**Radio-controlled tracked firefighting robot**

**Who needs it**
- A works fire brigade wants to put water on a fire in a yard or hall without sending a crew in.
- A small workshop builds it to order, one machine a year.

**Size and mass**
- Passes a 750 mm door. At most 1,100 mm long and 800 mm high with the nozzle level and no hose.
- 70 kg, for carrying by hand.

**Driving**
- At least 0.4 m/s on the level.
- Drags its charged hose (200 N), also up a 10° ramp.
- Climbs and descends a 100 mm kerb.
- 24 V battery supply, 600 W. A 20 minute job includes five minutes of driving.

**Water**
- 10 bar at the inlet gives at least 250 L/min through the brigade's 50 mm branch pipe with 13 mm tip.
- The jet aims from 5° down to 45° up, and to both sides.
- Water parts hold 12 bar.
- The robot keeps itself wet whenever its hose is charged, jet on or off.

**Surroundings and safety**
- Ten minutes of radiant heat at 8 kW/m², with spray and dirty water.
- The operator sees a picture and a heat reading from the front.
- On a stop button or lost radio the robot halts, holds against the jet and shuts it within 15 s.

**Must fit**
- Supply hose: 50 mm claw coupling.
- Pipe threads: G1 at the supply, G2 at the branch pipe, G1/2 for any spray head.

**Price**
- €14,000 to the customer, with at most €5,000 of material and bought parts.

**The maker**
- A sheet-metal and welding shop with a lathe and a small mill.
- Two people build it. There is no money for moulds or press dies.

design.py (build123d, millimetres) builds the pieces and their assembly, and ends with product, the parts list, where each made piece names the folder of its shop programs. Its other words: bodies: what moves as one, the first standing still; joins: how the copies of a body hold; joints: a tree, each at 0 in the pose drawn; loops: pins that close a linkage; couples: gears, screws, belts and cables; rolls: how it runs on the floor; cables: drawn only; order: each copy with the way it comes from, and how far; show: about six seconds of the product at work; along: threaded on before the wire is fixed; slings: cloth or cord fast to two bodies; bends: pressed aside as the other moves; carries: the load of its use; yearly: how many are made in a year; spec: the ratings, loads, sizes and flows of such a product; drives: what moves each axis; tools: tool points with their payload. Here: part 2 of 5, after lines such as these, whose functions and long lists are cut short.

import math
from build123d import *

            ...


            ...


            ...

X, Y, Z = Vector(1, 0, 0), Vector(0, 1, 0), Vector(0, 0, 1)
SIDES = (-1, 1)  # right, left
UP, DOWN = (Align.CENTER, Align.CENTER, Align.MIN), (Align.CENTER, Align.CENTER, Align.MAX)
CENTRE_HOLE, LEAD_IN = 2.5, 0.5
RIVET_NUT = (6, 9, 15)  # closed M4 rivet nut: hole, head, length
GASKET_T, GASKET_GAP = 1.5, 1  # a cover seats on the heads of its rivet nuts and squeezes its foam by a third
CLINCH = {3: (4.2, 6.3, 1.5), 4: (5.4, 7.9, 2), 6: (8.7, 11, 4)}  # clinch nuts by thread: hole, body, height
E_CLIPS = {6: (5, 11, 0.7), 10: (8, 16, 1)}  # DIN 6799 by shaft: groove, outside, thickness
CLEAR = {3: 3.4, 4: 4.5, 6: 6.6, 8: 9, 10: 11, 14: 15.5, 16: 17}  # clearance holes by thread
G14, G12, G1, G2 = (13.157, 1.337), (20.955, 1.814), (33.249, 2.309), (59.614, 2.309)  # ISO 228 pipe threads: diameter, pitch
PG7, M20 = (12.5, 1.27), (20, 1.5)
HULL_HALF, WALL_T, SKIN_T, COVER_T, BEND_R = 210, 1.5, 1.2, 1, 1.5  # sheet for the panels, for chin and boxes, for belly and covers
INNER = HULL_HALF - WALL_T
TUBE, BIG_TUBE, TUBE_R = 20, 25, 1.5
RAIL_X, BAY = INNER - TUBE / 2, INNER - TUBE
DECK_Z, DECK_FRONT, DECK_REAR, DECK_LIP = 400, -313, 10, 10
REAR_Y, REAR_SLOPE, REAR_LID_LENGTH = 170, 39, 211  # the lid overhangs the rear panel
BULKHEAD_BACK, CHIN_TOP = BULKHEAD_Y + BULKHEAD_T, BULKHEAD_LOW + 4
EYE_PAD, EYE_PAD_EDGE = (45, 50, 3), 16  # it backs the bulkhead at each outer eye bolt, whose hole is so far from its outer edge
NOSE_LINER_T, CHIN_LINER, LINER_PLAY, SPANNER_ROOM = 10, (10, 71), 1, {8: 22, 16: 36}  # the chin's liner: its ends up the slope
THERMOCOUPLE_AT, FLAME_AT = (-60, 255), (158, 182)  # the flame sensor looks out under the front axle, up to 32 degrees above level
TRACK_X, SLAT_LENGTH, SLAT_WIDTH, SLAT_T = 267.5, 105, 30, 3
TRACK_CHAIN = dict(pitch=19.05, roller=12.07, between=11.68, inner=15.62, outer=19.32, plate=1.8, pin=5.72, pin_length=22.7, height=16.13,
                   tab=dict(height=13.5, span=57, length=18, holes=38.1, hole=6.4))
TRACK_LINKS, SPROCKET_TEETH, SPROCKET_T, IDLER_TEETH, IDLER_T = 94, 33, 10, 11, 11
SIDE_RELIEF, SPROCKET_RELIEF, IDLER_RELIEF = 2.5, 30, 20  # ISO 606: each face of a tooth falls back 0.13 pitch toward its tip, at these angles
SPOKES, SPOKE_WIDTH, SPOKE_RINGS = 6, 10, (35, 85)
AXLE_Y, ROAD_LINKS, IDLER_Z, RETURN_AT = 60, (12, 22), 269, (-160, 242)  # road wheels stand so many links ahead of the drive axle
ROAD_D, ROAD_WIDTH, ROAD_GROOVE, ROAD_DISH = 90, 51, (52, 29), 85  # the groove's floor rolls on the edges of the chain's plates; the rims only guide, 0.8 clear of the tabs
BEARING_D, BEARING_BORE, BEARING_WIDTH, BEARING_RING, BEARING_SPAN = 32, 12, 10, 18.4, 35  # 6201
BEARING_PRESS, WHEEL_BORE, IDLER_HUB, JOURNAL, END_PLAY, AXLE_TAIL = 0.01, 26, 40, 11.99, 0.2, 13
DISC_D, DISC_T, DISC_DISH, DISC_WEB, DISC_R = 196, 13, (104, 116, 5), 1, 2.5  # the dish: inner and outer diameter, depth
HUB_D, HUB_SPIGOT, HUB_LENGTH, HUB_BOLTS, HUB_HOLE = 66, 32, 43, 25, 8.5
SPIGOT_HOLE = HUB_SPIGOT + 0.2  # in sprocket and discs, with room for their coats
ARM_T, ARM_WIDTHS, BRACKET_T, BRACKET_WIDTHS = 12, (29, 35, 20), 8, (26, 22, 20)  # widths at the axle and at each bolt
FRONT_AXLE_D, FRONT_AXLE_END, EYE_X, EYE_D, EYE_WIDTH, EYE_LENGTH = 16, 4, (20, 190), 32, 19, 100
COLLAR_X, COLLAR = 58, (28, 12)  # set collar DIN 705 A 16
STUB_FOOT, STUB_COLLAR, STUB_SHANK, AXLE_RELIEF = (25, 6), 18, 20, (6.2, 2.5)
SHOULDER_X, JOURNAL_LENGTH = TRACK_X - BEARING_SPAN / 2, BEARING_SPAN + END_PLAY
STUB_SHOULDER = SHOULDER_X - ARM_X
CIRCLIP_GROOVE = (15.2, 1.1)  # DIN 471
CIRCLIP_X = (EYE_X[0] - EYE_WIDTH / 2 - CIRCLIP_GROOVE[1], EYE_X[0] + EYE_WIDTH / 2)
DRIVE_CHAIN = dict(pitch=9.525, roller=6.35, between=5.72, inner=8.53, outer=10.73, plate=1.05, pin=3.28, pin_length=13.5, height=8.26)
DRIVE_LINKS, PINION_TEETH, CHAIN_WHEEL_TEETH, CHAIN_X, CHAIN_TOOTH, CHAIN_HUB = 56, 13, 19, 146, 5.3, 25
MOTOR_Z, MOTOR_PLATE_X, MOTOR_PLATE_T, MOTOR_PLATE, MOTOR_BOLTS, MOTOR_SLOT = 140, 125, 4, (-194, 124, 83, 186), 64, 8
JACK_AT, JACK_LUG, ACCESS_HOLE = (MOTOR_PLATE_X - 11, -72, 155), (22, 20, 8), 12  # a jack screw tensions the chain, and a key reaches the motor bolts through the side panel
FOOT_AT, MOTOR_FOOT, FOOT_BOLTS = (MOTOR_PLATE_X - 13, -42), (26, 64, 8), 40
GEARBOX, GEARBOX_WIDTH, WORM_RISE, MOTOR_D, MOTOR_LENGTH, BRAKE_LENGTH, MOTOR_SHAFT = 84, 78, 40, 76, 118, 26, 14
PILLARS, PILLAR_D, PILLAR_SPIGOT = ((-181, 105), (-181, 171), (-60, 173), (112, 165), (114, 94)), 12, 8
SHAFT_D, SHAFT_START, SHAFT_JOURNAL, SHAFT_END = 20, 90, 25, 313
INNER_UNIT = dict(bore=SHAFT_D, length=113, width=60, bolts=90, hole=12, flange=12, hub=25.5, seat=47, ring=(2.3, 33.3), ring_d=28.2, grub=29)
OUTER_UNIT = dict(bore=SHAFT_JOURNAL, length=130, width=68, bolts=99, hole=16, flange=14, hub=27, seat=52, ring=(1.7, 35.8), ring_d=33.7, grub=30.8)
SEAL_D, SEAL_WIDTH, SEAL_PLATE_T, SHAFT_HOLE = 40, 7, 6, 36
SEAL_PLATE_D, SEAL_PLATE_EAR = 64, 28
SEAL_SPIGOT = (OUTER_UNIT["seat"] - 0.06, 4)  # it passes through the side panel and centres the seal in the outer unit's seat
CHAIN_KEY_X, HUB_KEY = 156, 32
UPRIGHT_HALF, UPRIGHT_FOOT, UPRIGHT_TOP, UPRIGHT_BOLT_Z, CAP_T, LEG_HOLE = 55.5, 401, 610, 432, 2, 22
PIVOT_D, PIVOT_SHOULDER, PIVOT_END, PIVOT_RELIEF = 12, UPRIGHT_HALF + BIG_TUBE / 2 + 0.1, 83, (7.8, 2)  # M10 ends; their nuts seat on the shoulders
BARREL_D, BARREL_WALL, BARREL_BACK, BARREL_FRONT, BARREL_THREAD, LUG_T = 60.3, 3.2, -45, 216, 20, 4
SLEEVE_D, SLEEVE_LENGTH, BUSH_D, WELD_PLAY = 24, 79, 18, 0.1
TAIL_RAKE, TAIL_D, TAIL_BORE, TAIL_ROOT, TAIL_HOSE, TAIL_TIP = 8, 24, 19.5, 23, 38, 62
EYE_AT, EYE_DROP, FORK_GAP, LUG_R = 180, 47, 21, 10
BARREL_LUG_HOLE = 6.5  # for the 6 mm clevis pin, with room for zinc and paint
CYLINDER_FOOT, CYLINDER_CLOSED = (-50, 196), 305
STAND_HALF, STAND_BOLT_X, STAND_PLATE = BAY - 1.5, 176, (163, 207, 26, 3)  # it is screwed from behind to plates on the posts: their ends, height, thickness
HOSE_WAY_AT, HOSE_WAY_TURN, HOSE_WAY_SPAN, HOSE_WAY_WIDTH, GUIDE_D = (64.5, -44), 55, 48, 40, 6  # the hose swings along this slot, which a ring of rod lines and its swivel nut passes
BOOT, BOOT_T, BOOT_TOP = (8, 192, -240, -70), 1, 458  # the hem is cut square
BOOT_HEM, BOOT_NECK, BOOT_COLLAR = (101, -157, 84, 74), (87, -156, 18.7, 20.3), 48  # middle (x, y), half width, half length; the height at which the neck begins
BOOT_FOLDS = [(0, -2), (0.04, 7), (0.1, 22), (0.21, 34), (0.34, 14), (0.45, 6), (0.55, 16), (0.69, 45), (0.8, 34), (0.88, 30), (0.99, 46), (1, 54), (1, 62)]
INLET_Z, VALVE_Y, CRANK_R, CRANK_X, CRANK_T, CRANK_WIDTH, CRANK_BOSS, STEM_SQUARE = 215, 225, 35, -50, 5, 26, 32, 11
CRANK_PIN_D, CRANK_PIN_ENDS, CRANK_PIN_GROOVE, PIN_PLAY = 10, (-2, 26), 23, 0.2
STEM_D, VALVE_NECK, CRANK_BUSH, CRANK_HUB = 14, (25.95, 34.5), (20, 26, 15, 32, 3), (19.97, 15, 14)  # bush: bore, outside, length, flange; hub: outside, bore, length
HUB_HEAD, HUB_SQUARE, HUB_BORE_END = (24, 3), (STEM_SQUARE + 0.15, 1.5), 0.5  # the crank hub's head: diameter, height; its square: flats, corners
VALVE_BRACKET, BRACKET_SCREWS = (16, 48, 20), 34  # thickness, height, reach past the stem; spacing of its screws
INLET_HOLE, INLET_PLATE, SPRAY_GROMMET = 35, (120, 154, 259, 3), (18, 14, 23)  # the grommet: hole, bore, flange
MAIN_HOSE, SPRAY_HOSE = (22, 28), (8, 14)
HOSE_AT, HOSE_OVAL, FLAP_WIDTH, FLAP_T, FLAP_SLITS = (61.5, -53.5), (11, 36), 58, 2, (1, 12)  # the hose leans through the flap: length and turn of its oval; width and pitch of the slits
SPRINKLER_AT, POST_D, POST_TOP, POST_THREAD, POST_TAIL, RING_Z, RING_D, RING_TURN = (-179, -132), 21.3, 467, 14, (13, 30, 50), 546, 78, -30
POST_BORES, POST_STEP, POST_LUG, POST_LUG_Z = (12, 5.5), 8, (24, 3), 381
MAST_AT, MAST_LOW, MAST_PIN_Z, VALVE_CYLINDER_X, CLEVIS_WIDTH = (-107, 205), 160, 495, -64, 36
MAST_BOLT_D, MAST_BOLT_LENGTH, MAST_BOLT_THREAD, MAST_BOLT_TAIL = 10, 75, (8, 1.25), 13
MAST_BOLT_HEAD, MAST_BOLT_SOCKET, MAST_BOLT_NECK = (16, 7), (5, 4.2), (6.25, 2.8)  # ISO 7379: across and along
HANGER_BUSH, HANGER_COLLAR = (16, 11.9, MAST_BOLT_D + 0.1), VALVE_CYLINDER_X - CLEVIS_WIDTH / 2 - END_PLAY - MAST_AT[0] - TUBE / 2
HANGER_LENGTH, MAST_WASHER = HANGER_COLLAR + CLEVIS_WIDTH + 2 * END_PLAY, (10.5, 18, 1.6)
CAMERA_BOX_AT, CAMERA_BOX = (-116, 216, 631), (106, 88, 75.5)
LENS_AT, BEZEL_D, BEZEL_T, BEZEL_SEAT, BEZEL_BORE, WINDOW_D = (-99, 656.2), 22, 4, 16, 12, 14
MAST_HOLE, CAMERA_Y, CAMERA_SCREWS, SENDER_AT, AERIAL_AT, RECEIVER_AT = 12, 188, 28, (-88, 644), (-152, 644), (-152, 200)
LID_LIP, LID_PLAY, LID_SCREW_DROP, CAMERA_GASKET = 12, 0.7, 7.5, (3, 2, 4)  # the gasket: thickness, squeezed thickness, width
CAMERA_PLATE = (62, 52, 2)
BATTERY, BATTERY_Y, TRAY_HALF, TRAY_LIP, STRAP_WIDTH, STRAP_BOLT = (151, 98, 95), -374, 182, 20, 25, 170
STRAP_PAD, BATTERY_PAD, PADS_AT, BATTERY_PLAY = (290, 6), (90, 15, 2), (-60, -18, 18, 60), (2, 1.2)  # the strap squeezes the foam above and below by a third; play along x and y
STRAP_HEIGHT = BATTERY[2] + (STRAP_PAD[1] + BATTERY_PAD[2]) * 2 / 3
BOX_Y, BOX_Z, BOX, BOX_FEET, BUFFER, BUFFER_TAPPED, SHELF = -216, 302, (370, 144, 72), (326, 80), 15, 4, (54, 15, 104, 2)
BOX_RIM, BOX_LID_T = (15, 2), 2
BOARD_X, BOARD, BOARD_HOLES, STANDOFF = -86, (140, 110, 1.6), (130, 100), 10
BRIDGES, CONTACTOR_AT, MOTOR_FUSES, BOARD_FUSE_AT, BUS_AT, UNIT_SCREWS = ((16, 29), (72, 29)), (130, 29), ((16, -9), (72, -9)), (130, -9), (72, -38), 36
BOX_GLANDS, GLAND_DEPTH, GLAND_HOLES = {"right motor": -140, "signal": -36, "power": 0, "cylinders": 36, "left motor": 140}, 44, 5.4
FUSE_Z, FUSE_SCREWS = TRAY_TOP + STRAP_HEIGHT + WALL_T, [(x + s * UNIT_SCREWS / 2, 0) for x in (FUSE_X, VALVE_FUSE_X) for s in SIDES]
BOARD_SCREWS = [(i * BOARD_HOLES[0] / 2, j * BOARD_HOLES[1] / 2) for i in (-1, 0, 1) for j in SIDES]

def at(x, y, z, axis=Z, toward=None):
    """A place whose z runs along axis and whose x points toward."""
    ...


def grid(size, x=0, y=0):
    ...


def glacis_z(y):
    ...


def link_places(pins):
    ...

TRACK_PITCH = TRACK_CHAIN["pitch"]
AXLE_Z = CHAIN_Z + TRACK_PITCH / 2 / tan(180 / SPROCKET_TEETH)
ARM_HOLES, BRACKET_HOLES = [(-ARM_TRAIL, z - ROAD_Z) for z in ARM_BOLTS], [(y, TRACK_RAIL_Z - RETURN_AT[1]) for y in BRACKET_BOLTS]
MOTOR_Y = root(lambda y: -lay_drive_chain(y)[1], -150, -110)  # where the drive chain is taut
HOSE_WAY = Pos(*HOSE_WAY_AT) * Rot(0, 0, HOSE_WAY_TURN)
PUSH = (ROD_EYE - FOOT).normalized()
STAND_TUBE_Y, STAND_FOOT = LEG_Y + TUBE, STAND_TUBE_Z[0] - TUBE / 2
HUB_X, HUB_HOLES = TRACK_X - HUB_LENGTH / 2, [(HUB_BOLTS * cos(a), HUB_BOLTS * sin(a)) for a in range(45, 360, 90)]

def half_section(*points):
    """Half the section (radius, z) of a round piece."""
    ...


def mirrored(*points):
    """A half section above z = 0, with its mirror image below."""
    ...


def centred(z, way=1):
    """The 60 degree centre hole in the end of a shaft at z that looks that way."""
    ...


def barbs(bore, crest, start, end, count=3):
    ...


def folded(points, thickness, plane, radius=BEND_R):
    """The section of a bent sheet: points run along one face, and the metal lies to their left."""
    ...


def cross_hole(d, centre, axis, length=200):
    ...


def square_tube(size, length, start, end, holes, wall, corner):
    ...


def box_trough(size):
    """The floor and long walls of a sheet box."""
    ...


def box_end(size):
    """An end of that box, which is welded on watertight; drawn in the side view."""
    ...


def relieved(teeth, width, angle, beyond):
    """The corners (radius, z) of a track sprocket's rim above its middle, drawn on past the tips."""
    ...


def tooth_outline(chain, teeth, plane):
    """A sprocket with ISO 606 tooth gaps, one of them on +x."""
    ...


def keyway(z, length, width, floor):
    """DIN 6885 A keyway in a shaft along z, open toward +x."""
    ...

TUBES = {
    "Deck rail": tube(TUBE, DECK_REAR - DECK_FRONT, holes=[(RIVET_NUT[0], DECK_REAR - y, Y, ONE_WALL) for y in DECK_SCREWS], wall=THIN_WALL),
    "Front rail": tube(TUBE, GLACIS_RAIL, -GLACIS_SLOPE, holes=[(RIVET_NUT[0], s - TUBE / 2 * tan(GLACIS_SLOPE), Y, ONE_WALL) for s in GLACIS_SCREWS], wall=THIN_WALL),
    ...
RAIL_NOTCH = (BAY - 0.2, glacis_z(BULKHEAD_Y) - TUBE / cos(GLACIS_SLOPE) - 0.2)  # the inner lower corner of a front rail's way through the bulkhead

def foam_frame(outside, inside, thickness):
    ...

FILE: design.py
def make_chin_liner():
    with BuildPart() as liner:
        Box(2 * (INNER - LINER_PLAY), CHIN_LINER[1] - CHIN_LINER[0], NOSE_LINER_T, align=(Align.CENTER, Align.MAX, Align.MIN))
    return liner.part


def make_bulkhead_liner():
    half, low, top = INNER - LINER_PLAY, CHIN_TOP + 2, glacis_z(BULKHEAD_BACK)
    pad_x, pad_z = EYE_X[1] + EYE_PAD_EDGE - EYE_PAD[0], IDLER_Z + EYE_PAD[1] / 2
    with BuildPart() as liner:
        with BuildSketch():
            with Locations((0, low)):
                Rectangle(2 * half, top - low, align=(Align.CENTER, Align.MIN))
            with Locations(*[(s * half, top) for s in SIDES]):
                Rectangle(2 * (half - RAIL_NOTCH[0]), 2 * (top - RAIL_NOTCH[1]), mode=Mode.SUBTRACT)
            with Locations(*[(s * half, low) for s in SIDES]):
                Rectangle(2 * (half - pad_x + LINER_PLAY), 2 * (pad_z - low + LINER_PLAY), mode=Mode.SUBTRACT)
            with Locations((0, IDLER_Z)):
                SlotCenterToCenter(2 * EYE_X[0], SPANNER_ROOM[16], mode=Mode.SUBTRACT)
            with Locations(THERMOCOUPLE_AT):
                SlotCenterPoint((0, -SPANNER_ROOM[8]), (0, 0), SPANNER_ROOM[8], mode=Mode.SUBTRACT)
        extrude(amount=NOSE_LINER_T)
    return liner.part


# ======== running gear
def make_outrigger():
    return square_tube(**TUBES["Outrigger"])


def make_track_rail():
    return square_tube(**TUBES["Track rail"])


def make_wheel_post():
    return square_tube(**TUBES["Wheel post"])


def axle_arm(holes, widths, thickness):
    """A tapered plate from a stub axle to two M8 holes."""
    centres = [Vector(*p) for p in ((0, 0), *holes)]
    with BuildPart() as arm:
        with BuildSketch():
            for p, width in zip(centres, widths):
                with Locations(p):
                    Circle(width / 2)
            for p, q, a, b in zip(centres, centres[1:], widths, widths[1:]):
                spread = math.degrees(math.acos((a - b) / 2 / (q - p).length))
                right, left = [(q - p).normalized().rotate(Axis.Z, s * spread) / 2 for s in SIDES]
                Polygon(p + right * a, q + right * b, q + left * b, p + left * a, align=None)
            Circle(6.1, mode=Mode.SUBTRACT)
            with Locations(*holes):
                Circle(4, mode=Mode.SUBTRACT)
        extrude(amount=thickness)
    return arm.part


def make_wheel_arm():
    return axle_arm(ARM_HOLES, ARM_WIDTHS, ARM_T)


def make_idler_bracket():
    return axle_arm(BRACKET_HOLES, BRACKET_WIDTHS, BRACKET_T)


def bearing_bore():
    """Two 6201 seats with a shoulder between them, from the middle outward; the seats are M7."""
    end, seat = BEARING_SPAN / 2, (BEARING_D - BEARING_PRESS) / 2
    return [(WHEEL_BORE / 2, end - BEARING_WIDTH), (seat, end - BEARING_WIDTH), (seat, end - LEAD_IN), (seat + LEAD_IN, end)]


def make_road_wheel():
    r, dish, face, groove = ROAD_D / 2, ROAD_DISH / 2, ROAD_WIDTH / 2, ROAD_GROOVE[1] / 2
    with BuildPart() as wheel:
        revolve(half_section(*mirrored(*bearing_bore(), (dish - 1, BEARING_SPAN / 2), (dish, face - LEAD_IN), (dish + LEAD_IN, face), (r - 1, face), (r, face - 1),
                                       (r, groove + LEAD_IN), (r - LEAD_IN, groove), (ROAD_GROOVE[0] / 2, groove))))
    return wheel.part


def idler_blank():
    end = BEARING_SPAN / 2
    return mirrored(*bearing_bore(), (IDLER_HUB / 2 - 1, end), (IDLER_HUB / 2, end - 1), (IDLER_HUB / 2, IDLER_T / 2), *relieved(IDLER_TEETH, IDLER_T, IDLER_RELIEF, 1.4))


def make_idler():
    with BuildPart() as idler:
        revolve(half_section(*idler_blank()))
        extrude(tooth_outline(TRACK_CHAIN, IDLER_TEETH, Plane.XY), amount=BEARING_SPAN, both=True, mode=Mode.INTERSECT)
    return idler.part


def journal(z):
    """The seat of two 6201 bearings from the shoulder at z, and an M8 end behind its relief."""
    end, (neck, width) = z + JOURNAL_LENGTH, AXLE_RELIEF
    return [(JOURNAL / 2, z), (JOURNAL / 2, end - 0.4), (JOURNAL / 2 - 0.4, end), (neck / 2, end), (neck / 2, end + width), (4, end + width), (4, end + AXLE_TAIL - 1), (3, end + AXLE_TAIL), *centred(end + AXLE_TAIL)]


def make_stub_axle():
    foot, collar, height = STUB_FOOT[0] / 2, STUB_COLLAR / 2, STUB_FOOT[1]
    with BuildPart() as axle:  # M12 shank
        revolve(half_section((0, -STUB_SHANK), (4.8, -STUB_SHANK), (6, 1.2 - STUB_SHANK), (6, 0), (foot, 0), (foot, height), (collar, height + foot - collar), (collar, STUB_SHOULDER), *journal(STUB_SHOULDER)))
    return axle.part


def make_front_axle():
    r, (neck, width) = FRONT_AXLE_D / 2, CIRCLIP_GROOVE
    grooves = [p for z in CIRCLIP_X for p in ((r, z), (neck / 2, z), (neck / 2, z + width), (r, z + width))]
    with BuildPart() as axle:
        revolve(half_section((0, FRONT_AXLE_END), (r - 1, FRONT_AXLE_END), (r, FRONT_AXLE_END + 1), *grooves, (r, SHOULDER_X), *journal(SHOULDER_X)))
    return axle.part


def make_slat():
    with BuildPart() as slat:
        Box(SLAT_WIDTH, SLAT_T, SLAT_LENGTH)
    return slat.part


def sprocket_plate():
    with BuildSketch() as windows:
        Circle(SPOKE_RINGS[1])
        Circle(SPOKE_RINGS[0], mode=Mode.SUBTRACT)
        with PolarLocations(SPOKE_RINGS[1] / 2, SPOKES):
            Rectangle(SPOKE_RINGS[1] + 2, SPOKE_WIDTH, mode=Mode.SUBTRACT)
        fillet(windows.vertices(), 6)
    with BuildPart() as sprocket:
        extrude(tooth_outline(TRACK_CHAIN, SPROCKET_TEETH, Plane.XY), amount=SPROCKET_T / 2, both=True)
        extrude(windows.sketch, amount=SPROCKET_T, both=True, mode=Mode.SUBTRACT)
        Hole(SPIGOT_HOLE / 2)
        with Locations(*HUB_HOLES):
            Hole(HUB_HOLE / 2)
    return sprocket.part


def make_track_sprocket():
    with BuildPart() as sprocket:
        add(sprocket_plate())
        revolve(half_section(*mirrored((0, SPROCKET_T / 2), *relieved(SPROCKET_TEETH, SPROCKET_T, SPROCKET_RELIEF, 1))), mode=Mode.INTERSECT)
    return sprocket.part


def disc_section():
    """The spun disc's half section; the outer face of its middle is z = 0, and its rim turns toward +z."""
    (inner, outer, depth), r = DISC_DISH, DISC_D / 2
    return folded([(SPIGOT_HOLE / 2, 0), (inner / 2, 0), (outer / 2, -depth), (r, -depth), (r, DISC_T - depth)], DISC_WEB, Plane.XZ, DISC_R)


def make_wheel_disc():
    with BuildPart() as disc:
        revolve(disc_section())
        with Locations(*HUB_HOLES):
            Hole(HUB_HOLE / 2)
    return disc.part


def make_wheel_hub():
    end, r, bore = HUB_LENGTH / 2, HUB_SPIGOT / 2 - 0.04, SHAFT_D / 2
    with BuildPart() as hub:
        revolve(half_section((bore + 0.5, -end), (r - 0.5, -end), (r, 0.5 - end), (r, DISC_WEB - end), (HUB_D / 2, DISC_WEB - end), (HUB_D / 2, -SPROCKET_T / 2), (r, -SPROCKET_T / 2),
                             (r, end - 0.5), (r - 0.5, end), (bore, end), (bore, 0.5 - end)))
        with Locations(*HUB_HOLES):
            Hole(HUB_HOLE / 2)
        Box(bore + HUB_KEY_DEPTH, KEY_WIDTH, HUB_LENGTH, align=(Align.MIN, Align.CENTER, Align.CENTER), mode=Mode.SUBTRACT)  # DIN 6885 keyway
    return hub.part


def make_hub_ring():
    r, bore, top = HUB_D / 2, HUB_SPIGOT / 2, (HUB_LENGTH - SPROCKET_T) / 2 - DISC_WEB
    with BuildPart() as ring:
        revolve(half_section((bore + LEAD_IN, 0), (r - LEAD_IN, 0), (r, LEAD_IN), (r, top), (bore, top), (bore, LEAD_IN)))
        with Locations(*HUB_HOLES):
            Hole(HUB_HOLE / 2)
    return ring.part


SHAFT_STEPS, SHAFT_RELIEF = (CHAIN_X + CHAIN_HUB - CHAIN_TOOTH / 2, HUB_X + HUB_LENGTH - 3.5), (13.2, 4)
SHAFT_KEYS, KEY_WIDTH, KEY_DEPTH, HUB_KEY_DEPTH = ((CHAIN_KEY_X, 20), (TRACK_X, HUB_KEY)), 6, 3.5, 2.8  # DIN 6885


def make_drive_shaft():
    r, thick, (inner, outer), (neck, width) = SHAFT_D / 2 - 0.005, SHAFT_JOURNAL / 2 - 0.005, SHAFT_STEPS, SHAFT_RELIEF
    with BuildPart() as shaft:  # M16 end
        revolve(half_section(*centred(SHAFT_START, -1), (r - 1, SHAFT_START), (r, SHAFT_START + 1), (r, inner), (thick - 1, inner), (thick, inner + 2.5), (thick, HUB_X), (r, HUB_X), (r, outer - 0.5), (r - 0.5, outer),
                             (neck / 2, outer), (neck / 2, outer + width), (8, outer + width), (8, SHAFT_END - 1.5), (6.5, SHAFT_END), *centred(SHAFT_END)))
        for z, length in SHAFT_KEYS:
            extrude(keyway(z, length, KEY_WIDTH, SHAFT_D / 2 - KEY_DEPTH), amount=5, mode=Mode.SUBTRACT)
    return shaft.part


def seal_plate_blank():
    """The face on the side panel is z = 0."""
    with BuildPart() as plate:
        with BuildSketch(Plane.XY.offset(-SEAL_PLATE_T)):
            Circle(SEAL_PLATE_D / 2)
            SlotCenterToCenter(OUTER_UNIT["bolts"], SEAL_PLATE_EAR)
            Circle(SEAL_D / 2, mode=Mode.SUBTRACT)
            with GridLocations(OUTER_UNIT["bolts"], 0, 2, 1):
                Circle(CLEAR[14] / 2, mode=Mode.SUBTRACT)
        extrude(amount=SEAL_PLATE_T + SEAL_SPIGOT[1])
    return plate.part


def make_seal_plate():
    (d, height), beyond = SEAL_SPIGOT, OUTER_UNIT["bolts"]
    with BuildPart() as plate:  # it backs the side panel inside the hull
        add(seal_plate_blank())
        revolve(half_section((d / 2, 0), (beyond, 0), (beyond, height), (d / 2, height)), mode=Mode.SUBTRACT)
        chamfer(plate.edges().group_by(Axis.Z)[-1], LEAD_IN)
    return plate.part


def make_motor_plate():
    y0, y1, z0, z1 = MOTOR_PLATE
    with BuildPart() as plate:
        with BuildSketch():
            with Locations(((y0 + y1) / 2, (z0 + z1) / 2)):
                RectangleRounded(y1 - y0, z1 - z0, 10)
                with Locations((5, -1)):
                    RectangleRounded(54, 64, 12, mode=Mode.SUBTRACT)
            with Locations((AXLE_Y - 5, z1 - 22)):
                SlotOverall(84, 22, mode=Mode.SUBTRACT)
            with Locations((MOTOR_Y, MOTOR_Z)):
                SlotCenterToCenter(MOTOR_SLOT, 32, mode=Mode.SUBTRACT)
                with GridLocations(MOTOR_BOLTS, MOTOR_BOLTS, 2, 2):
                    SlotCenterToCenter(MOTOR_SLOT, CLEAR[6], mode=Mode.SUBTRACT)
            with Locations((AXLE_Y, AXLE_Z)):
                Circle(SHAFT_HOLE / 2, mode=Mode.SUBTRACT)
                with GridLocations(INNER_UNIT["bolts"], 0, 2, 1):
                    Circle(CLEAR[10] / 2, mode=Mode.SUBTRACT)
            with Locations(*PILLARS):
                Circle(PILLAR_SPIGOT / 2 + 0.1, mode=Mode.SUBTRACT)
        extrude(amount=MOTOR_PLATE_T)
    return plate.part


def make_motor_foot():
    with BuildPart() as foot:  # it hands the pull of chain and track to the belly
        Box(*MOTOR_FOOT, align=UP)
        fillet(foot.edges().filter_by(Axis.Z), 3)
        with GridLocations(0, FOOT_BOLTS, 1, 2):
            Hole(4)  # M8
    return foot.part


def make_jack_lug():
    with BuildPart() as lug:
        Box(*JACK_LUG, align=UP)
        Hole(3)  # M6
    return lug.part


PILLAR_LENGTH, PILLAR_TAPPED, PILLAR_DRILLED = INNER - MOTOR_PLATE_X - MOTOR_PLATE_T, 13, 17


def make_motor_pillar():
    r, end, spigot = PILLAR_D / 2, PILLAR_LENGTH, PILLAR_SPIGOT / 2
    with BuildPart() as pillar:  # M6
        revolve(half_section((0, -MOTOR_PLATE_T), (spigot - 0.5, -MOTOR_PLATE_T), (spigot, 0.5 - MOTOR_PLATE_T), (spigot, 0), (r, 0), (r, end - 0.5), (r - 0.5, end),
                             (3, end), (3, end - PILLAR_TAPPED), (2.5, end - PILLAR_TAPPED), (2.5, end - PILLAR_DRILLED), (0, end - PILLAR_DRILLED - 1.5)))
    return pillar.part


# ======== nozzle
def make_stand_plate():
    start, end, height, t = STAND_PLATE
    with BuildPart() as plate:
        with BuildSketch():
            with Locations(((start + end) / 2 - STAND_BOLT_X, 0)):
                RectangleRounded(end - start, height, 3)
            Circle(CLINCH[6][0] / 2, mode=Mode.SUBTRACT)
        extrude(amount=t)
    return plate.part


def make_stand_tube():
    return square_tube(**TUBES["Stand tube"])


def make_stand_leg():
    return square_tube(**TUBES["Stand leg"])


def make_stand_lug():
    with BuildPart() as lug:
        with BuildSketch():
            Circle(LUG_R)
            Rectangle(STAND_TUBE_Y - TUBE / 2 - CYLINDER_FOOT[0], 2 * LUG_R, align=(Align.MIN, Align.CENTER))
            Circle(3.15, mode=Mode.SUBTRACT)
        extrude(amount=LUG_T)
    return lug.part


def make_upright():
    return square_tube(**TUBES["Upright"])


def make_upright_cap():
    with BuildPart() as cap:
        with BuildSketch():
            RectangleRounded(BIG_TUBE - 1, BIG_TUBE - 1, TUBE_R)
        extrude(amount=CAP_T)
    return cap.part


TAIL_HOLE = Vector(0, -cos(TAIL_RAKE), -sin(TAIL_RAKE))


def barrel_section():
    r, bore, thread, run_out = BARREL_D / 2, BARREL_D / 2 - BARREL_WALL, G2[0] / 2, BARREL_FRONT - BARREL_THREAD - 7
    return [(bore, BARREL_BACK), (r, BARREL_BACK), (r, run_out), (thread, run_out + 1), (thread, BARREL_FRONT - 1.5), (thread - 1.5, BARREL_FRONT), (bore, BARREL_FRONT)]


def make_barrel():
    with BuildPart() as barrel:  # G2 thread for the coupling
        revolve(half_section(*barrel_section()))
        cross_hole(SLEEVE_D, (0, 0, 0), X)
        cross_hole(TAIL_D, TAIL_HOLE * BARREL_D / 2, TAIL_HOLE, BARREL_D / 2)
    return barrel.part


def make_barrel_cap():
    with BuildPart() as cap:
        Cylinder(BARREL_D / 2 - 1, LUG_T, align=UP)
    return cap.part


def make_pivot_sleeve():
    r, end = (SLEEVE_D - WELD_PLAY) / 2, SLEEVE_LENGTH / 2
    with BuildPart() as sleeve:
        revolve(half_section(*mirrored((BUSH_D / 2, end - LEAD_IN), (BUSH_D / 2 + LEAD_IN, end), (r - 0.5, end), (r, end - 0.5))))
    return sleeve.part


def clip_groove(d, z):
    """The groove of an E-clip on a shaft of diameter d, from z up."""
    groove, _, t = E_CLIPS[d]
    return [(d / 2, z), (groove / 2, z), (groove / 2, z + t + 0.05), (d / 2, z + t + 0.05)]


def make_pivot_pin():
    r, end, (neck, width) = PIVOT_D / 2, PIVOT_SHOULDER, PIVOT_RELIEF
    half = [(r, end - 0.3), (r - 0.3, end), (neck / 2, end), (neck / 2, end + width), (5, end + width), (5, PIVOT_END - 1), (4, PIVOT_END), (0, PIVOT_END)]
    with BuildPart() as pin:
        revolve(half_section(*[(a, -z) for a, z in reversed(half)], *half))
    return pin.part


def make_barrel_tail():
    r, stem = (TAIL_D - WELD_PLAY) / 2, MAIN_HOSE[0] / 2 - 0.1
    with BuildPart() as tail:  # for a 22 mm hose
        revolve(half_section((TAIL_BORE / 2, TAIL_ROOT), (r, TAIL_ROOT), (r, TAIL_HOSE), (stem, TAIL_HOSE), *barbs(MAIN_HOSE[0], 2 * r, TAIL_HOSE + 3, TAIL_TIP), (TAIL_BORE / 2, TAIL_TIP)))
    return tail.part


def make_barrel_lug():
    rise = EYE_DROP - math.sqrt((BARREL_D / 2) ** 2 - (FORK_GAP / 2) ** 2)
    with BuildPart() as lug:
        with BuildSketch():
            Circle(LUG_R)
            Polygon((-LUG_R, 0), (LUG_R, 0), (LUG_R, rise), (-2.5 * LUG_R, rise), align=None)
            Circle(BARREL_LUG_HOLE / 2, mode=Mode.SUBTRACT)
        extrude(amount=LUG_T)
    return lug.part


def boot_mound(side):
    """The room within the boot's inner (-1) or outer (1) face."""
    run, sections, grow = BOOT_HEM[3] - BOOT_NECK[3], 48, side * BOOT_T / 2
    with BuildLine() as folds:
        Spline(*[(run * share, z) for share, z in BOOT_FOLDS])
    meridian = folds.line.edge()

    def point(along, turn):
        share, z = min(along.X / run, 1), along.Y
        x, y, a, b = [hem + (neck - hem) * share for hem, neck in zip(BOOT_HEM, BOOT_NECK)]
        free = sin(180 * share)  # the cloth crumples between hem and neck
        wave = 1 + (0.07 * free + 0.045 * (1 - share)) * (0.7 * cos(6 * (turn + 25 * share + 25)) + 0.3 * sin(3 * turn))
        sag = 1 - 0.13 * free * (1 - cos(3 * (turn - 270) + 60 * share - 30))
        rise = z * sag - BOOT_COLLAR  # the neck leans with the cylinder, and the folds behind it keep clear
        lean = rise * PUSH.Y / PUSH.Z * (1 if rise > 0 else (share * (1 + sin(turn)) / 2) ** 2)
        return Vector(x + a * wave * cos(turn), y + b * wave * sin(turn) + lean, z * sag)

    rings = []
    for k in range(sections + 1):
        before, here, after = [meridian @ min(max((k + step) / sections, 0), 1) for step in (-0.5, 0, 0.5)]
        ring = []
        for turn in range(0, 360, 10):
            out = (point(here, turn + 1) - point(here, turn - 1)).cross(point(after, turn) - point(before, turn)).normalized()
            ring.append(point(here, turn) + (out if 0 < k < sections else Vector(out.X, out.Y) / (1 - out.Z ** 2)) * grow)
        rings.append(Wire([Edge.make_spline(ring, periodic=True, parameters=list(range(len(ring) + 1)))]))
    return Solid.make_loft(rings)


def make_boot():
    x0, x1, y0, y1 = BOOT
    with BuildPart() as boot:
        with Locations((x0, y0, 0)):
            Box(x1 - x0, y1 - y0, BOOT_T, align=Align.MIN)
        add(boot_mound(1))
        add(boot_mound(-1), mode=Mode.SUBTRACT)
        with Locations((x0, y0, 0)):
            Box(x1 - x0, y1 - y0, BOOT_TOP - DECK_Z, align=Align.MIN, mode=Mode.INTERSECT)
        with BuildSketch():  # the hem is cut back round the hose flap
            with Locations(HOSE_WAY):
                SlotCenterToCenter(HOSE_WAY_SPAN, FLAP_WIDTH)
        extrude(amount=BOOT_T, mode=Mode.SUBTRACT)
    return boot.part


# ======== water, mast and camera
# Anaerobic pipe sealant seals and locks every pipe thread; the swivel nut seals on a flat washer
SCREW_PORT = ((6, 1), 5, 13, 16)  # thread, core, tapped depth, drilled depth
BRACKET_REACH = VALVE_Y - REAR_Y - INLET_PLATE[3]

def make_valve_bracket():
    """One bore centres the valve's neck and carries the crank's bush, so that the stem takes torque alone; its outer face is z = 0."""
    t, height, beyond = VALVE_BRACKET
    with BuildPart() as bracket:
        with Locations((-BRACKET_REACH, 0, 0)):
            Box(BRACKET_REACH + beyond, height, t, align=(Align.MIN, Align.CENTER, Align.MAX))
        Hole(CRANK_BUSH[1] / 2)
        chamfer(bracket.edges().filter_by(GeomType.CIRCLE), LEAD_IN)
        thread, core, tapped, drilled = SCREW_PORT
        with Locations(*[at(-BRACKET_REACH, s * BRACKET_SCREWS / 2, -t / 2, -X) for s in SIDES]):
            Cylinder(thread[0] / 2, tapped, align=DOWN, mode=Mode.SUBTRACT)
            Cylinder(core / 2, drilled, align=DOWN, mode=Mode.SUBTRACT)
    return bracket.part


HUB_TOP = CRANK_T + HUB_HEAD[1]


def crank_hub_blank():
    """The half section before the square is broached; the crank's inner face is z = 0."""
    (d, bore, length), head, pilot = CRANK_HUB, HUB_HEAD[0] / 2, STEM_SQUARE / 2
    return [(bore / 2, -length), (d / 2 - LEAD_IN, -length), (d / 2, LEAD_IN - length), (d / 2, CRANK_T), (head, CRANK_T), (head, HUB_TOP), (pilot, HUB_TOP),
            (pilot, HUB_BORE_END + (bore / 2 - pilot) / tan(59)), (bore / 2, HUB_BORE_END)]


def make_crank_hub():
    flats, corner = HUB_SQUARE
    with BuildPart() as hub:  # it passes through the crank into the bush, and is welded round its head on the crank's outer face
        revolve(half_section(*crank_hub_blank()))
        with BuildSketch():
            RectangleRounded(flats, flats, corner)
        extrude(amount=HUB_TOP, mode=Mode.SUBTRACT)
    return hub.part


def make_valve_crank():
    with BuildPart() as crank:
        with BuildSketch():
            SlotCenterPoint((CRANK_R / 2, 0), (0, 0), CRANK_WIDTH)
            Circle(CRANK_BOSS / 2)
            Circle((CRANK_BUSH[0] + WELD_PLAY) / 2, mode=Mode.SUBTRACT)
            with Locations((CRANK_R, 0)):
                Circle(CRANK_PIN_D / 2 + WELD_PLAY, mode=Mode.SUBTRACT)
        extrude(amount=CRANK_T)
    return crank.part


def make_crank_pin():
    r, (start, end) = CRANK_PIN_D / 2, CRANK_PIN_ENDS
    with BuildPart() as pin:  # the crank's inner face is z = 0; a 2 mm fillet weld runs round the pin's end there
        revolve(half_section((0, start), (r, start), *clip_groove(CRANK_PIN_D, CRANK_PIN_GROOVE), (r, end - LEAD_IN), (r - LEAD_IN, end), (0, end)))
    return pin.part


def make_sprinkler_post():
    top, (neck, hose, tip) = POST_TOP - DECK_Z + POST_THREAD, POST_TAIL
    tail = [(r, -z) for r, z in barbs(SPRAY_HOSE[0], 9, hose + 5, tip)]
    with BuildPart() as post:  # G1/2 thread for the sprinkler, tail for an 8 mm hose
        revolve(half_section((POST_BORES[0] / 2, top), (G12[0] / 2 - 1.2, top), (G12[0] / 2, top - 1.2), (G12[0] / 2, top - POST_THREAD - 5), (POST_D / 2, top - POST_THREAD - 5.5), (POST_D / 2, 0), (neck / 2, 0), (neck / 2, -hose),
                             (SPRAY_HOSE[0] / 2 - 0.1, -hose), *tail, (POST_BORES[1] / 2, -tip), (POST_BORES[1] / 2, POST_STEP - 2), (POST_BORES[0] / 2, POST_STEP)))
    return post.part


def make_post_lug():
    width, t = POST_LUG
    with BuildPart() as lug:  # it steadies the post's neck from the deck rail
        with BuildSketch():
            Circle(width / 2)
            Rectangle(width, width, align=(Align.MAX, Align.CENTER))
            split(bisect_by=Plane.YZ.offset(-BAY - SPRINKLER_AT[0]))
            Circle(POST_TAIL[0] / 2 + 0.25, mode=Mode.SUBTRACT)
        extrude(amount=t)
    return lug.part


def make_mast():
    return square_tube(**TUBES["Mast"])


def make_mast_stay():
    return square_tube(**TUBES["Mast stay"])


def make_hanger_bush():
    (collar, d, bore), end = HANGER_BUSH, HANGER_LENGTH
    with BuildPart() as bush:  # the valve cylinder swings on it; it seats on the mast at z = 0
        revolve(half_section((bore / 2, 0), (collar / 2, 0), (collar / 2, HANGER_COLLAR), (d / 2, HANGER_COLLAR), (d / 2, end - LEAD_IN), (d / 2 - LEAD_IN, end), (bore / 2, end)))
    return bush.part


def make_camera_box():
    x, y, z = CAMERA_BOX_AT
    d = CAMERA_BOX[1]
    with BuildPart() as box:
        add(box_trough(CAMERA_BOX))
        cross_hole(BEZEL_SEAT + 0.1, (LENS_AT[0] - x, -d / 2, LENS_AT[1] - z), Y, 10)
        for aerial in (SENDER_AT, AERIAL_AT):
            cross_hole(6.5, (aerial[0] - x, d / 2, aerial[1] - z), Y, 10)
        cross_hole(MAST_HOLE, (MAST_AT[0] - x, MAST_AT[1] - y, 0), Z, 10)
        for s in SIDES:
            cross_hole(CLEAR[3], (LENS_AT[0] - x + s * CAMERA_SCREWS / 2, CAMERA_Y - y, 0), Z, 10)
    return box.part


def make_camera_end():
    with BuildPart() as end:
        add(box_end(CAMERA_BOX))
        with Locations((0, CAMERA_BOX[2] + CAMERA_GASKET[1] - LID_SCREW_DROP)):
            Hole(CLINCH[3][0] / 2)
    return end.part


def make_camera_gasket():
    (t, _, width), lid = CAMERA_GASKET, (CAMERA_BOX[0], CAMERA_BOX[1] + 2 * LID_PLAY)
    return foam_frame(lid, [size - 2 * width for size in lid], t)  # it fills the lid to its lips


def make_camera_plate():
    width, depth, t = CAMERA_PLATE
    with BuildPart() as plate:  # it stiffens the box's floor over the mast
        with BuildSketch():
            with Locations((3, 0)):
                RectangleRounded(width, depth, 4)
            Circle(MAST_HOLE / 2 + 3, mode=Mode.SUBTRACT)
            with Locations((LENS_AT[0] - MAST_AT[0], CAMERA_Y - MAST_AT[1])):
                with GridLocations(CAMERA_SCREWS, 0, 2, 1):
                    Circle(CLEAR[3] / 2, mode=Mode.SUBTRACT)
        extrude(amount=t)
    return plate.part


def make_camera_lid():
    """Its four lips shed the water outside the gasket; the end lips lie against the box, and its underside is z = 0."""
    w, d = CAMERA_BOX[0] / 2, CAMERA_BOX[1] / 2 + LID_PLAY
    with BuildPart() as lid:  # the corners are welded shut
        for half, other, plane in ((d, w, Plane.YZ), (w, d, Plane.XZ)):
            extrude(folded([(-half, -LID_LIP), (-half, 0), (half, 0), (half, -LID_LIP)], SKIN_T, plane), amount=other - BEND_R, both=True)
        cross_hole(CLEAR[3], (0, 0, -LID_SCREW_DROP), X)
    return lid.part


def make_lens_bezel():
    with BuildPart() as bezel:
        revolve(half_section((BEZEL_BORE / 2, -SKIN_T), (BEZEL_SEAT / 2, -SKIN_T), (BEZEL_SEAT / 2, 0), (BEZEL_D / 2, 0), (BEZEL_D / 2, BEZEL_T - 1), (BEZEL_D / 2 - 1, BEZEL_T), (WINDOW_D / 2 + 0.05, BEZEL_T), (WINDOW_D / 2 + 0.05, 1), (BEZEL_BORE / 2, 1)))
    return bezel.part


# ======== electrics
def make_battery_tray():
    half = BATTERY[1] / 2 + BATTERY_PLAY[1] + SKIN_T
    with BuildPart() as tray:
        extrude(folded([(-half, TRAY_LIP), (-half, 0), (half, 0), (half, TRAY_LIP)], SKIN_T, Plane.YZ), amount=TRAY_HALF, both=True)
        with GridLocations(2 * STRAP_BOLT, 0, 2, 1):
            Hole(CLEAR[6] / 2)
    return tray.part


def make_battery_strap():
    leg, top = BATTERY[0] + BATTERY_PLAY[0], STRAP_HEIGHT
    with BuildPart() as strap:
        extrude(folded([(-TRAY_HALF, 0), (-leg, 0), (-leg, top), (leg, top), (leg, 0), (TRAY_HALF, 0)], WALL_T, Plane.XZ), amount=STRAP_WIDTH / 2, both=True)
        with GridLocations(2 * STRAP_BOLT, 0, 2, 1):
            Hole(CLEAR[6] / 2)
        with Locations(*FUSE_SCREWS):
            Hole(CLEAR[4] / 2)
    return strap.part


def make_strap_pad():
    with BuildPart() as pad:
        Box(STRAP_PAD[0], STRAP_WIDTH, STRAP_PAD[1], align=UP)
        with Locations(*FUSE_SCREWS):
            Hole(DOME[4][0] / 2 + 0.7)
    return pad.part


def make_battery_pad():
    with BuildPart() as pad:
        Box(*BATTERY_PAD, align=UP)
    return pad.part


UNIT_HOLES = [(x + s * UNIT_SCREWS / 2, y) for x, y in (*BRIDGES, CONTACTOR_AT, *MOTOR_FUSES, BOARD_FUSE_AT, BUS_AT) for s in SIDES]
BOX_SCREWS = [((BOX[0] - BOX_RIM[0]) * (i / 3 - 0.5), j * (BOX[1] - BOX_RIM[0]) / 2) for j in SIDES for i in range(4)]
BOX_FACE = BOX[2] + BOX_RIM[1]


def make_board_box():
    with BuildPart() as box:  # the screws through its back go in with sealant
        add(box_trough(BOX))
        with BuildSketch():
            with Locations(*grid(BOX_FEET), *UNIT_HOLES):
                Circle(CLEAR[4] / 2)
            with Locations(*[(BOARD_X + x, y) for x, y in BOARD_SCREWS]):
                Circle(CLEAR[3] / 2)
        extrude(amount=SKIN_T, mode=Mode.SUBTRACT)
        for x in BOX_GLANDS.values():
            cross_hole(M20[0] + 0.2, (x, -BOX[1] / 2, GLAND_DEPTH), Y, 10)
    return box.part


def make_box_end():
    return box_end(BOX)


def box_plate(thickness, hole, opening):
    with BuildPart() as plate:
        with BuildSketch():
            Rectangle(*BOX[:2])
            if opening:
                RectangleRounded(BOX[0] - 2 * BOX_RIM[0], BOX[1] - 2 * BOX_RIM[0], 2, mode=Mode.SUBTRACT)
            with Locations(*BOX_SCREWS):
                Circle(hole / 2, mode=Mode.SUBTRACT)
        extrude(amount=thickness)
    return plate.part


def make_box_rim():
    return box_plate(BOX_RIM[1], RIVET_NUT[0], True)


def make_box_gasket():
    return box_plate(GASKET_T, RIVET_NUT[1] + 0.4, True)


def make_board_lid():
    return box_plate(BOX_LID_T, CLEAR[4], False)


def make_control_board():
    with BuildPart() as board:
        with BuildSketch():
            Rectangle(*BOARD[:2])
            with Locations(*BOARD_SCREWS):
                Circle(1.6, mode=Mode.SUBTRACT)
        extrude(amount=BOARD[2])
    return board.part


# ======== bought: fasteners
HEXAGON = {4: (7, 2.8, 3.2), 6: (10, 4, 5.2), 8: (13, 5.3, 6.8), 10: (16, 6.4, 8.4), 12: (18, 7.5, 10.8), 14: (21, 8.8, 12.8), 16: (24, 10, 14.8)}  # across flats, bolt head, nut
LOCK_RING = {6: 1.8, 8: 2.4, 10: 3, 14: 4.2, 16: 4.8}
DOME = {3: (5.6, 2.4), 4: (7.6, 2.2), 6: (10.5, 3.3), 8: (14, 4.4)}  # round heads: diameter, height


def hexagon(flats, z0, z1):
    """A hexagon along z with its corners turned off."""
    r, c = flats / 2, min(0.06 * flats, (z1 - z0) / 4)
    with BuildPart() as body:
        with BuildSketch(Plane.XY.offset(z0)):
            RegularPolygon(r, 6, major_radius=False)
        extrude(amount=z1 - z0)
        revolve(half_section((0, z0), (1.01 * r, z0), (1.17 * r, z0 + c), (1.17 * r, z1 - c), (1.01 * r, z1), (0, z1)), mode=Mode.INTERSECT)
    return body.part


def shank(d, length):
    c = min(0.6, 0.12 * d)
    return half_section((0, 0), (0, -length), (d / 2 - c, -length), (d / 2, c - length), (d / 2, 0))


def make_bolt(d, length):
    with BuildPart() as bolt:
        add(hexagon(HEXAGON[d][0], 0, HEXAGON[d][1]))
        revolve(shank(d, length))
    return bolt.part


def make_screw(d, length):
    head, height = DOME[d]
    with BuildPart() as screw:
        revolve(half_section((0, 0), (head / 2, 0), (head / 2, 0.2 * height), (0.42 * head, 0.6 * height), (0.22 * head, height), (0, height)))
        revolve(shank(d, length))
        with BuildSketch(Plane.XY.offset(height)):
            RegularPolygon(0.3 * d, 6, major_radius=False)
        extrude(amount=-0.6 * height, mode=Mode.SUBTRACT)
    return screw.part


def make_cap_screw(length):
    with BuildPart() as screw:  # M6
        Cylinder(5, 6, align=UP)
        revolve(shank(6, length))
        with BuildSketch(Plane.XY.offset(6)):
            RegularPolygon(2.5, 6, major_radius=False)
        extrude(amount=-3.5, mode=Mode.SUBTRACT)
    return screw.part


def make_mast_bolt():
    (head, height), (flats, depth), (neck, width) = MAST_BOLT_HEAD, MAST_BOLT_SOCKET, MAST_BOLT_NECK
    with BuildPart() as bolt:  # the shoulder ends at z = 0
        Cylinder(MAST_BOLT_D / 2, MAST_BOLT_LENGTH, align=UP)
        chamfer(bolt.edges().group_by(Axis.Z)[0], 0.3)
        Cylinder(neck / 2, width, align=DOWN)
        with Locations((0, 0, -width)):
            Cylinder(MAST_BOLT_THREAD[0] / 2, MAST_BOLT_TAIL - width, align=DOWN)
        with Locations((0, 0, MAST_BOLT_LENGTH)):
            Cylinder(head / 2, height, align=UP)
        chamfer(bolt.edges().group_by(Axis.Z)[0] + bolt.edges().group_by(Axis.Z)[-1], LEAD_IN)
        with BuildSketch(Plane.XY.offset(MAST_BOLT_LENGTH + height)):
            RegularPolygon(flats / 2, 6, major_radius=False)
        extrude(amount=-depth, mode=Mode.SUBTRACT)
    return bolt.part


def make_set_screw(d, length):
    with BuildPart() as screw:
        revolve(shank(d, length))
        with BuildSketch():
            RegularPolygon(d / 4, 6, major_radius=False)
        extrude(amount=-d / 3, mode=Mode.SUBTRACT)
    return screw.part


def make_nut(d, locking=False, size=None):
    flats, height = size or HEXAGON[d][::2]
    with BuildPart() as nut:
        add(hexagon(flats, 0, height))
        if locking:
            with Locations((0, 0, height)):
                Cone(0.47 * flats, 0.4 * flats, LOCK_RING[d], align=UP)
        Hole(d / 2)
    return nut.part


def make_ring(bore, d, height):
    with BuildPart() as ring:
        Cylinder(d / 2, height, align=UP)
        Hole(bore / 2)
    return ring.part


def make_circlip(groove):
    with BuildPart() as clip:
        with BuildSketch():
            with Locations((0, 0.4)):
                Circle(groove / 2 + 1.7)
            with Locations((-3, -groove / 2 - 1), (3, -groove / 2 - 1)):
                Circle(1.9)
                Circle(0.75, mode=Mode.SUBTRACT)
            Circle(groove / 2, mode=Mode.SUBTRACT)
            Rectangle(2.8, groove, align=(Align.CENTER, Align.MAX), mode=Mode.SUBTRACT)
        extrude(amount=1)
    return clip.part


def make_e_clip(shaft):
    groove, d, t = E_CLIPS[shaft]
    with BuildPart() as clip:  # open toward +x
        Cylinder(d / 2, t, align=UP)
        Hole(groove / 2)
        Box(d, 0.82 * groove, 3 * t, align=(Align.MIN, Align.CENTER, Align.CENTER), mode=Mode.SUBTRACT)
    return clip.part


def make_flange_bolt(length):
    with BuildPart() as bolt:
        add(hexagon(10, 2, 6.6))
        revolve(half_section((0, 0), (7.1, 0), (7.1, 1.1), (5, 2.2), (0, 2.2)))
        revolve(shank(6, length))
    return bolt.part


def make_rivet_nut():
    hole, head, length = RIVET_NUT
    with BuildPart() as nut:  # its neck folds to a collar behind the wall
        revolve(half_section((2.35, GASKET_GAP), (head / 2, GASKET_GAP), (head / 2, 0), (hole / 2, 0), (hole / 2, -length), (0, -length), (0, 2 - length), (2, 2 - length), (2, -4), (2.35, -4)))
    return nut.part


def make_clinch_nut(d):
    hole, body, height = CLINCH[d]
    with BuildPart() as nut:
        Cylinder(body / 2, height, align=UP)
        Cylinder(hole / 2, 0.9, align=DOWN)
        Hole(d / 2)
    return nut.part


def make_hole_plug():
    r = ACCESS_HOLE / 2
    with BuildPart() as plug:  # the panel's outer face is z = 0
        revolve(half_section((0, 1.4), (r + 1.2, 1.4), (r + 1.75, 0), (r, 0), (r, -WALL_T), (r + 0.4, -WALL_T - 0.2), (r - 0.5, -7), (r - 1.3, -7), (r - 1, 0), (0, 0)))
        with PolarLocations(0, 3, angular_range=180):  # its skirt is slit into six springy fingers
            Box(2 * ACCESS_HOLE, 1.5, 8, align=DOWN, mode=Mode.SUBTRACT)
    return plug.part


def make_set_collar():
    d, width = COLLAR
    with BuildPart() as collar:
        Cylinder(d / 2, width)
        Hole(FRONT_AXLE_D / 2 + 0.02)
        cross_hole(6, (d / 2, 0, 0), X, d)
    return collar.part


PIN_GRIP = FORK_GAP + 2 * LUG_T + 0.5


def make_clevis_pin():
    groove = -PIN_GRIP - 0.75
    with BuildPart() as pin:
        revolve(half_section((0, 2), (4.5, 2), (5, 1.5), (5, 0), (3, 0), (3, -PIN_GRIP), (2.5, -PIN_GRIP), (2.5, groove), (3, groove), (3, -32.5), (2.5, -33), (0, -33)))
    return pin.part


def make_key(width, length, floor):
    with BuildPart() as key:
        extrude(keyway(0, length, width, floor), amount=width)
    return key.part


def make_eye_bolt():
    with BuildPart() as bolt:
        Sphere(EYE_D / 2)
        Box(EYE_WIDTH, EYE_D + 2, EYE_D + 2, mode=Mode.INTERSECT)
        revolve(shank(16, EYE_LENGTH))
        cross_hole(FRONT_AXLE_D + 0.06, (0, 0, 0), X)
    return bolt.part


def make_standoff():
    with BuildPart() as standoff:
        add(hexagon(5.5, 0, STANDOFF))
        Hole(1.5)
    return standoff.part


def make_grommet(hole, bore, flange, wall):
    h, b, f = hole / 2, bore / 2, flange / 2
    with BuildPart() as grommet:
        revolve(half_section((b, 2), (f - 1, 2), (f, 1), (f, 0), (h, 0), (h, -wall), (h + 1, -wall), (h - 0.5, -wall - 2), (b, -wall - 2)))
    return grommet.part


def make_buffer():
    with BuildPart() as buffer:
        Cylinder(BUFFER / 2, BUFFER, align=UP)
        revolve(shank(4, 10))
        with Locations((0, 0, BUFFER)):
            Cylinder(2, BUFFER_TAPPED, align=DOWN, mode=Mode.SUBTRACT)
    return buffer.part


# ======== bought: bearings, chains and drives
def make_unit_housing(unit):
    r, seat = unit["width"] / 2, unit["seat"] / 2
    with BuildPart() as housing:
        with BuildSketch():
            Circle(r)
            with GridLocations(unit["bolts"], 0, 2, 1):
                Circle((unit["length"] - unit["bolts"]) / 2)
            make_hull()
            with GridLocations(unit["bolts"], 0, 2, 1):
                Circle(unit["hole"] / 2, mode=Mode.SUBTRACT)
        extrude(amount=unit["flange"])
        Cone(r - 1.5, r - 2.5, unit["hub"], align=UP)
        Cylinder(seat, 6.5, align=UP, mode=Mode.SUBTRACT)
        Hole(unit["ring_d"] / 2 + 0.05)
        with Locations((0, 0, unit["hub"])):
            Cylinder(seat, 2, align=DOWN, mode=Mode.SUBTRACT)
    return housing.part


def make_unit_ring(unit):
    bore, r, (start, end) = unit["bore"] / 2, unit["ring_d"] / 2, unit["ring"]
    with BuildPart() as ring:
        revolve(half_section((bore, start), (r, start), (r, end), (bore, end)))
        cross_hole(6, (r, 0, unit["grub"]), X, r)
    return ring.part


def make_pivot_bush():
    r, bore = (BUSH_D + 0.04) / 2, (PIVOT_D + 0.05) / 2  # s7 outside
    with BuildPart() as bush:
        revolve(half_section((bore, -9), (r - 0.4, -9), (r, -8.6), (r, 0), (12, 0), (12, 3), (bore, 3)))
    return bush.part


def make_crank_bush():
    bore, d, length, flange, t = CRANK_BUSH
    r = (d + 0.04) / 2  # s7 outside
    with BuildPart() as bush:
        revolve(half_section((bore / 2 + 0.01, t - length), (r - 0.4, t - length), (r, t - length + 0.4), (r, 0), (flange / 2, 0), (flange / 2, t), (bore / 2 + 0.01, t)))
    return bush.part


def make_shaft_seal():
    r, out = SHAFT_JOURNAL / 2, (SEAL_D + 0.2) / 2
    with BuildPart() as seal:
        revolve(half_section((out - 0.5, 0), (out, 0.7), (out, SEAL_WIDTH), (out - 2, SEAL_WIDTH), (out - 2, 2), (r + 2.2, 2), (r + 2.4, 6.5), (r + 1.5, 6.5), (r - 0.2, 5.2), (r - 0.2, 4.6), (r + 1.2, 2), (r + 1.4, 0)))
    return seal.part


def make_chain(chain, pins):
    """A closed roller chain; its first link is an outer link."""
    pitch = chain["pitch"]
    with BuildSketch() as plate:
        SlotCenterToCenter(pitch, chain["height"])
    with BuildPart() as outer:
        extrude(plate.sketch, amount=chain["outer"] / 2, both=True)
        Box(3 * pitch, pitch, chain["outer"] - 2 * chain["plate"], mode=Mode.SUBTRACT)
        with GridLocations(pitch, 0, 2, 1):
            Cylinder(chain["pin"] / 2, chain["pin_length"])
        if "tab" in chain:
            tab, face = chain["tab"], chain["outer"] / 2 - chain["plate"]
            for s in SIDES:
                extrude(folded([(s * tab["span"] / 2, tab["height"]), (s * face, tab["height"]), (s * face, 4)][::s], chain["plate"], Plane.ZY), amount=tab["length"] / 2, both=True)
                cross_hole(tab["hole"], (0, tab["height"], s * tab["holes"] / 2), Y, 6)
    with BuildPart() as inner:
        extrude(plate.sketch, amount=chain["inner"] / 2, both=True)
        Box(3 * pitch, pitch, chain["between"], mode=Mode.SUBTRACT)
        with GridLocations(pitch, 0, 2, 1):
            Cylinder(chain["roller"] / 2, chain["between"])
            Hole(chain["pin"] / 2 + 0.04)
    links = (outer.part.solid(), inner.part.solid())
    return Part(Compound([links[k % 2].moved(place) for k, place in enumerate(link_places(pins))]).wrapped)


def make_link_clip():
    pitch, pin = TRACK_PITCH, TRACK_CHAIN["pin"]
    with BuildPart() as clip:  # it holds the loose plate of the connecting link; the grooves that it grips in the pins are left out
        with BuildSketch():
            SlotCenterToCenter(pitch, pin + 6)
            SlotCenterToCenter(pitch, pin - 0.08, mode=Mode.SUBTRACT)
            Rectangle(pitch, 1, align=(Align.MIN, Align.CENTER), mode=Mode.SUBTRACT)
        extrude(amount=0.8)
    return clip.part


SPROCKET_GRUB = 13


def make_chain_sprocket(teeth, hub, bore, key, key_top, grub):
    with BuildPart() as sprocket:
        extrude(tooth_outline(DRIVE_CHAIN, teeth, Plane.XY), amount=CHAIN_TOOTH / 2, both=True)
        Cylinder(hub / 2, CHAIN_HUB - CHAIN_TOOTH / 2, align=UP)
        Hole(bore / 2)
        Box(key_top, key, 3 * CHAIN_HUB, align=(Align.MIN, Align.CENTER, Align.CENTER), mode=Mode.SUBTRACT)
        cross_hole(grub, (0, hub / 2, SPROCKET_GRUB), Y, hub)
    return sprocket.part


MOTOR_BOX, MOTOR_BOX_AT = (24, 18, 26), (-GEARBOX / 2 - 26, WORM_RISE + MOTOR_D / 2 + 4)  # the sealed terminal box
BRIDGE_STUDS = {"minus": (-15, -18), "plus": (-5, -18), "a": (5, 18), "b": (15, 18), "signal": (-16, 6)}
CONTACTOR_STUDS, FUSE_STUDS, BUS_STUDS = {"out": (-14, 10), "in": (14, 10), "coil": (-14, -14)}, {"in": (-15, 0), "out": (15, 0)}, {"a": (-20, 0), "b": (0, 0), "in": (20, 0)}
BRIDGE, CONTACTOR, FUSE, BLADE_FUSE, BUS, RECEIVER, STUD, TERMINAL = (50, 50, 18), (52, 44, 26), (64, 24, 16), (48, 16, 18), (60, 20, 14), (26, 40, 15), (8, 6), (16, 30)


def make_gear_motor():
    """Drawn in the side view about its output; the gearbox's middle is z = 0, with a mounting face on both sides."""
    half = GEARBOX_WIDTH / 2
    with BuildPart() as motor:
        with BuildSketch():
            RectangleRounded(GEARBOX, GEARBOX, 8)
        extrude(amount=half, both=True)
        with Locations(at(0, WORM_RISE, 0, X)):
            Cylinder(28, GEARBOX)
        with Locations(at(-GEARBOX / 2, WORM_RISE, 0, -X)):
            Cylinder(MOTOR_D / 2, MOTOR_LENGTH - 20, align=UP)
            Cylinder(MOTOR_D / 2 - 3, MOTOR_LENGTH, align=UP)
        with Locations(at(-GEARBOX / 2 - MOTOR_LENGTH, WORM_RISE, 0, -X)):  # the brake
            Cylinder(MOTOR_D / 2 - 1, BRAKE_LENGTH, align=UP)
        with Locations((*MOTOR_BOX_AT, 0)):
            Box(*MOTOR_BOX)
        Cylinder(MOTOR_SHAFT / 2 + 0.05, GEARBOX_WIDTH, mode=Mode.SUBTRACT)
        Cylinder(16.05, 30.2, mode=Mode.SUBTRACT)
        with Locations((0, 0, -half), (0, 0, half)):
            with GridLocations(MOTOR_BOLTS, MOTOR_BOLTS, 2, 2):
                Cylinder(3, 28, mode=Mode.SUBTRACT)
    return motor.part


GEARBOX_X = MOTOR_PLATE_X - GEARBOX_WIDTH / 2
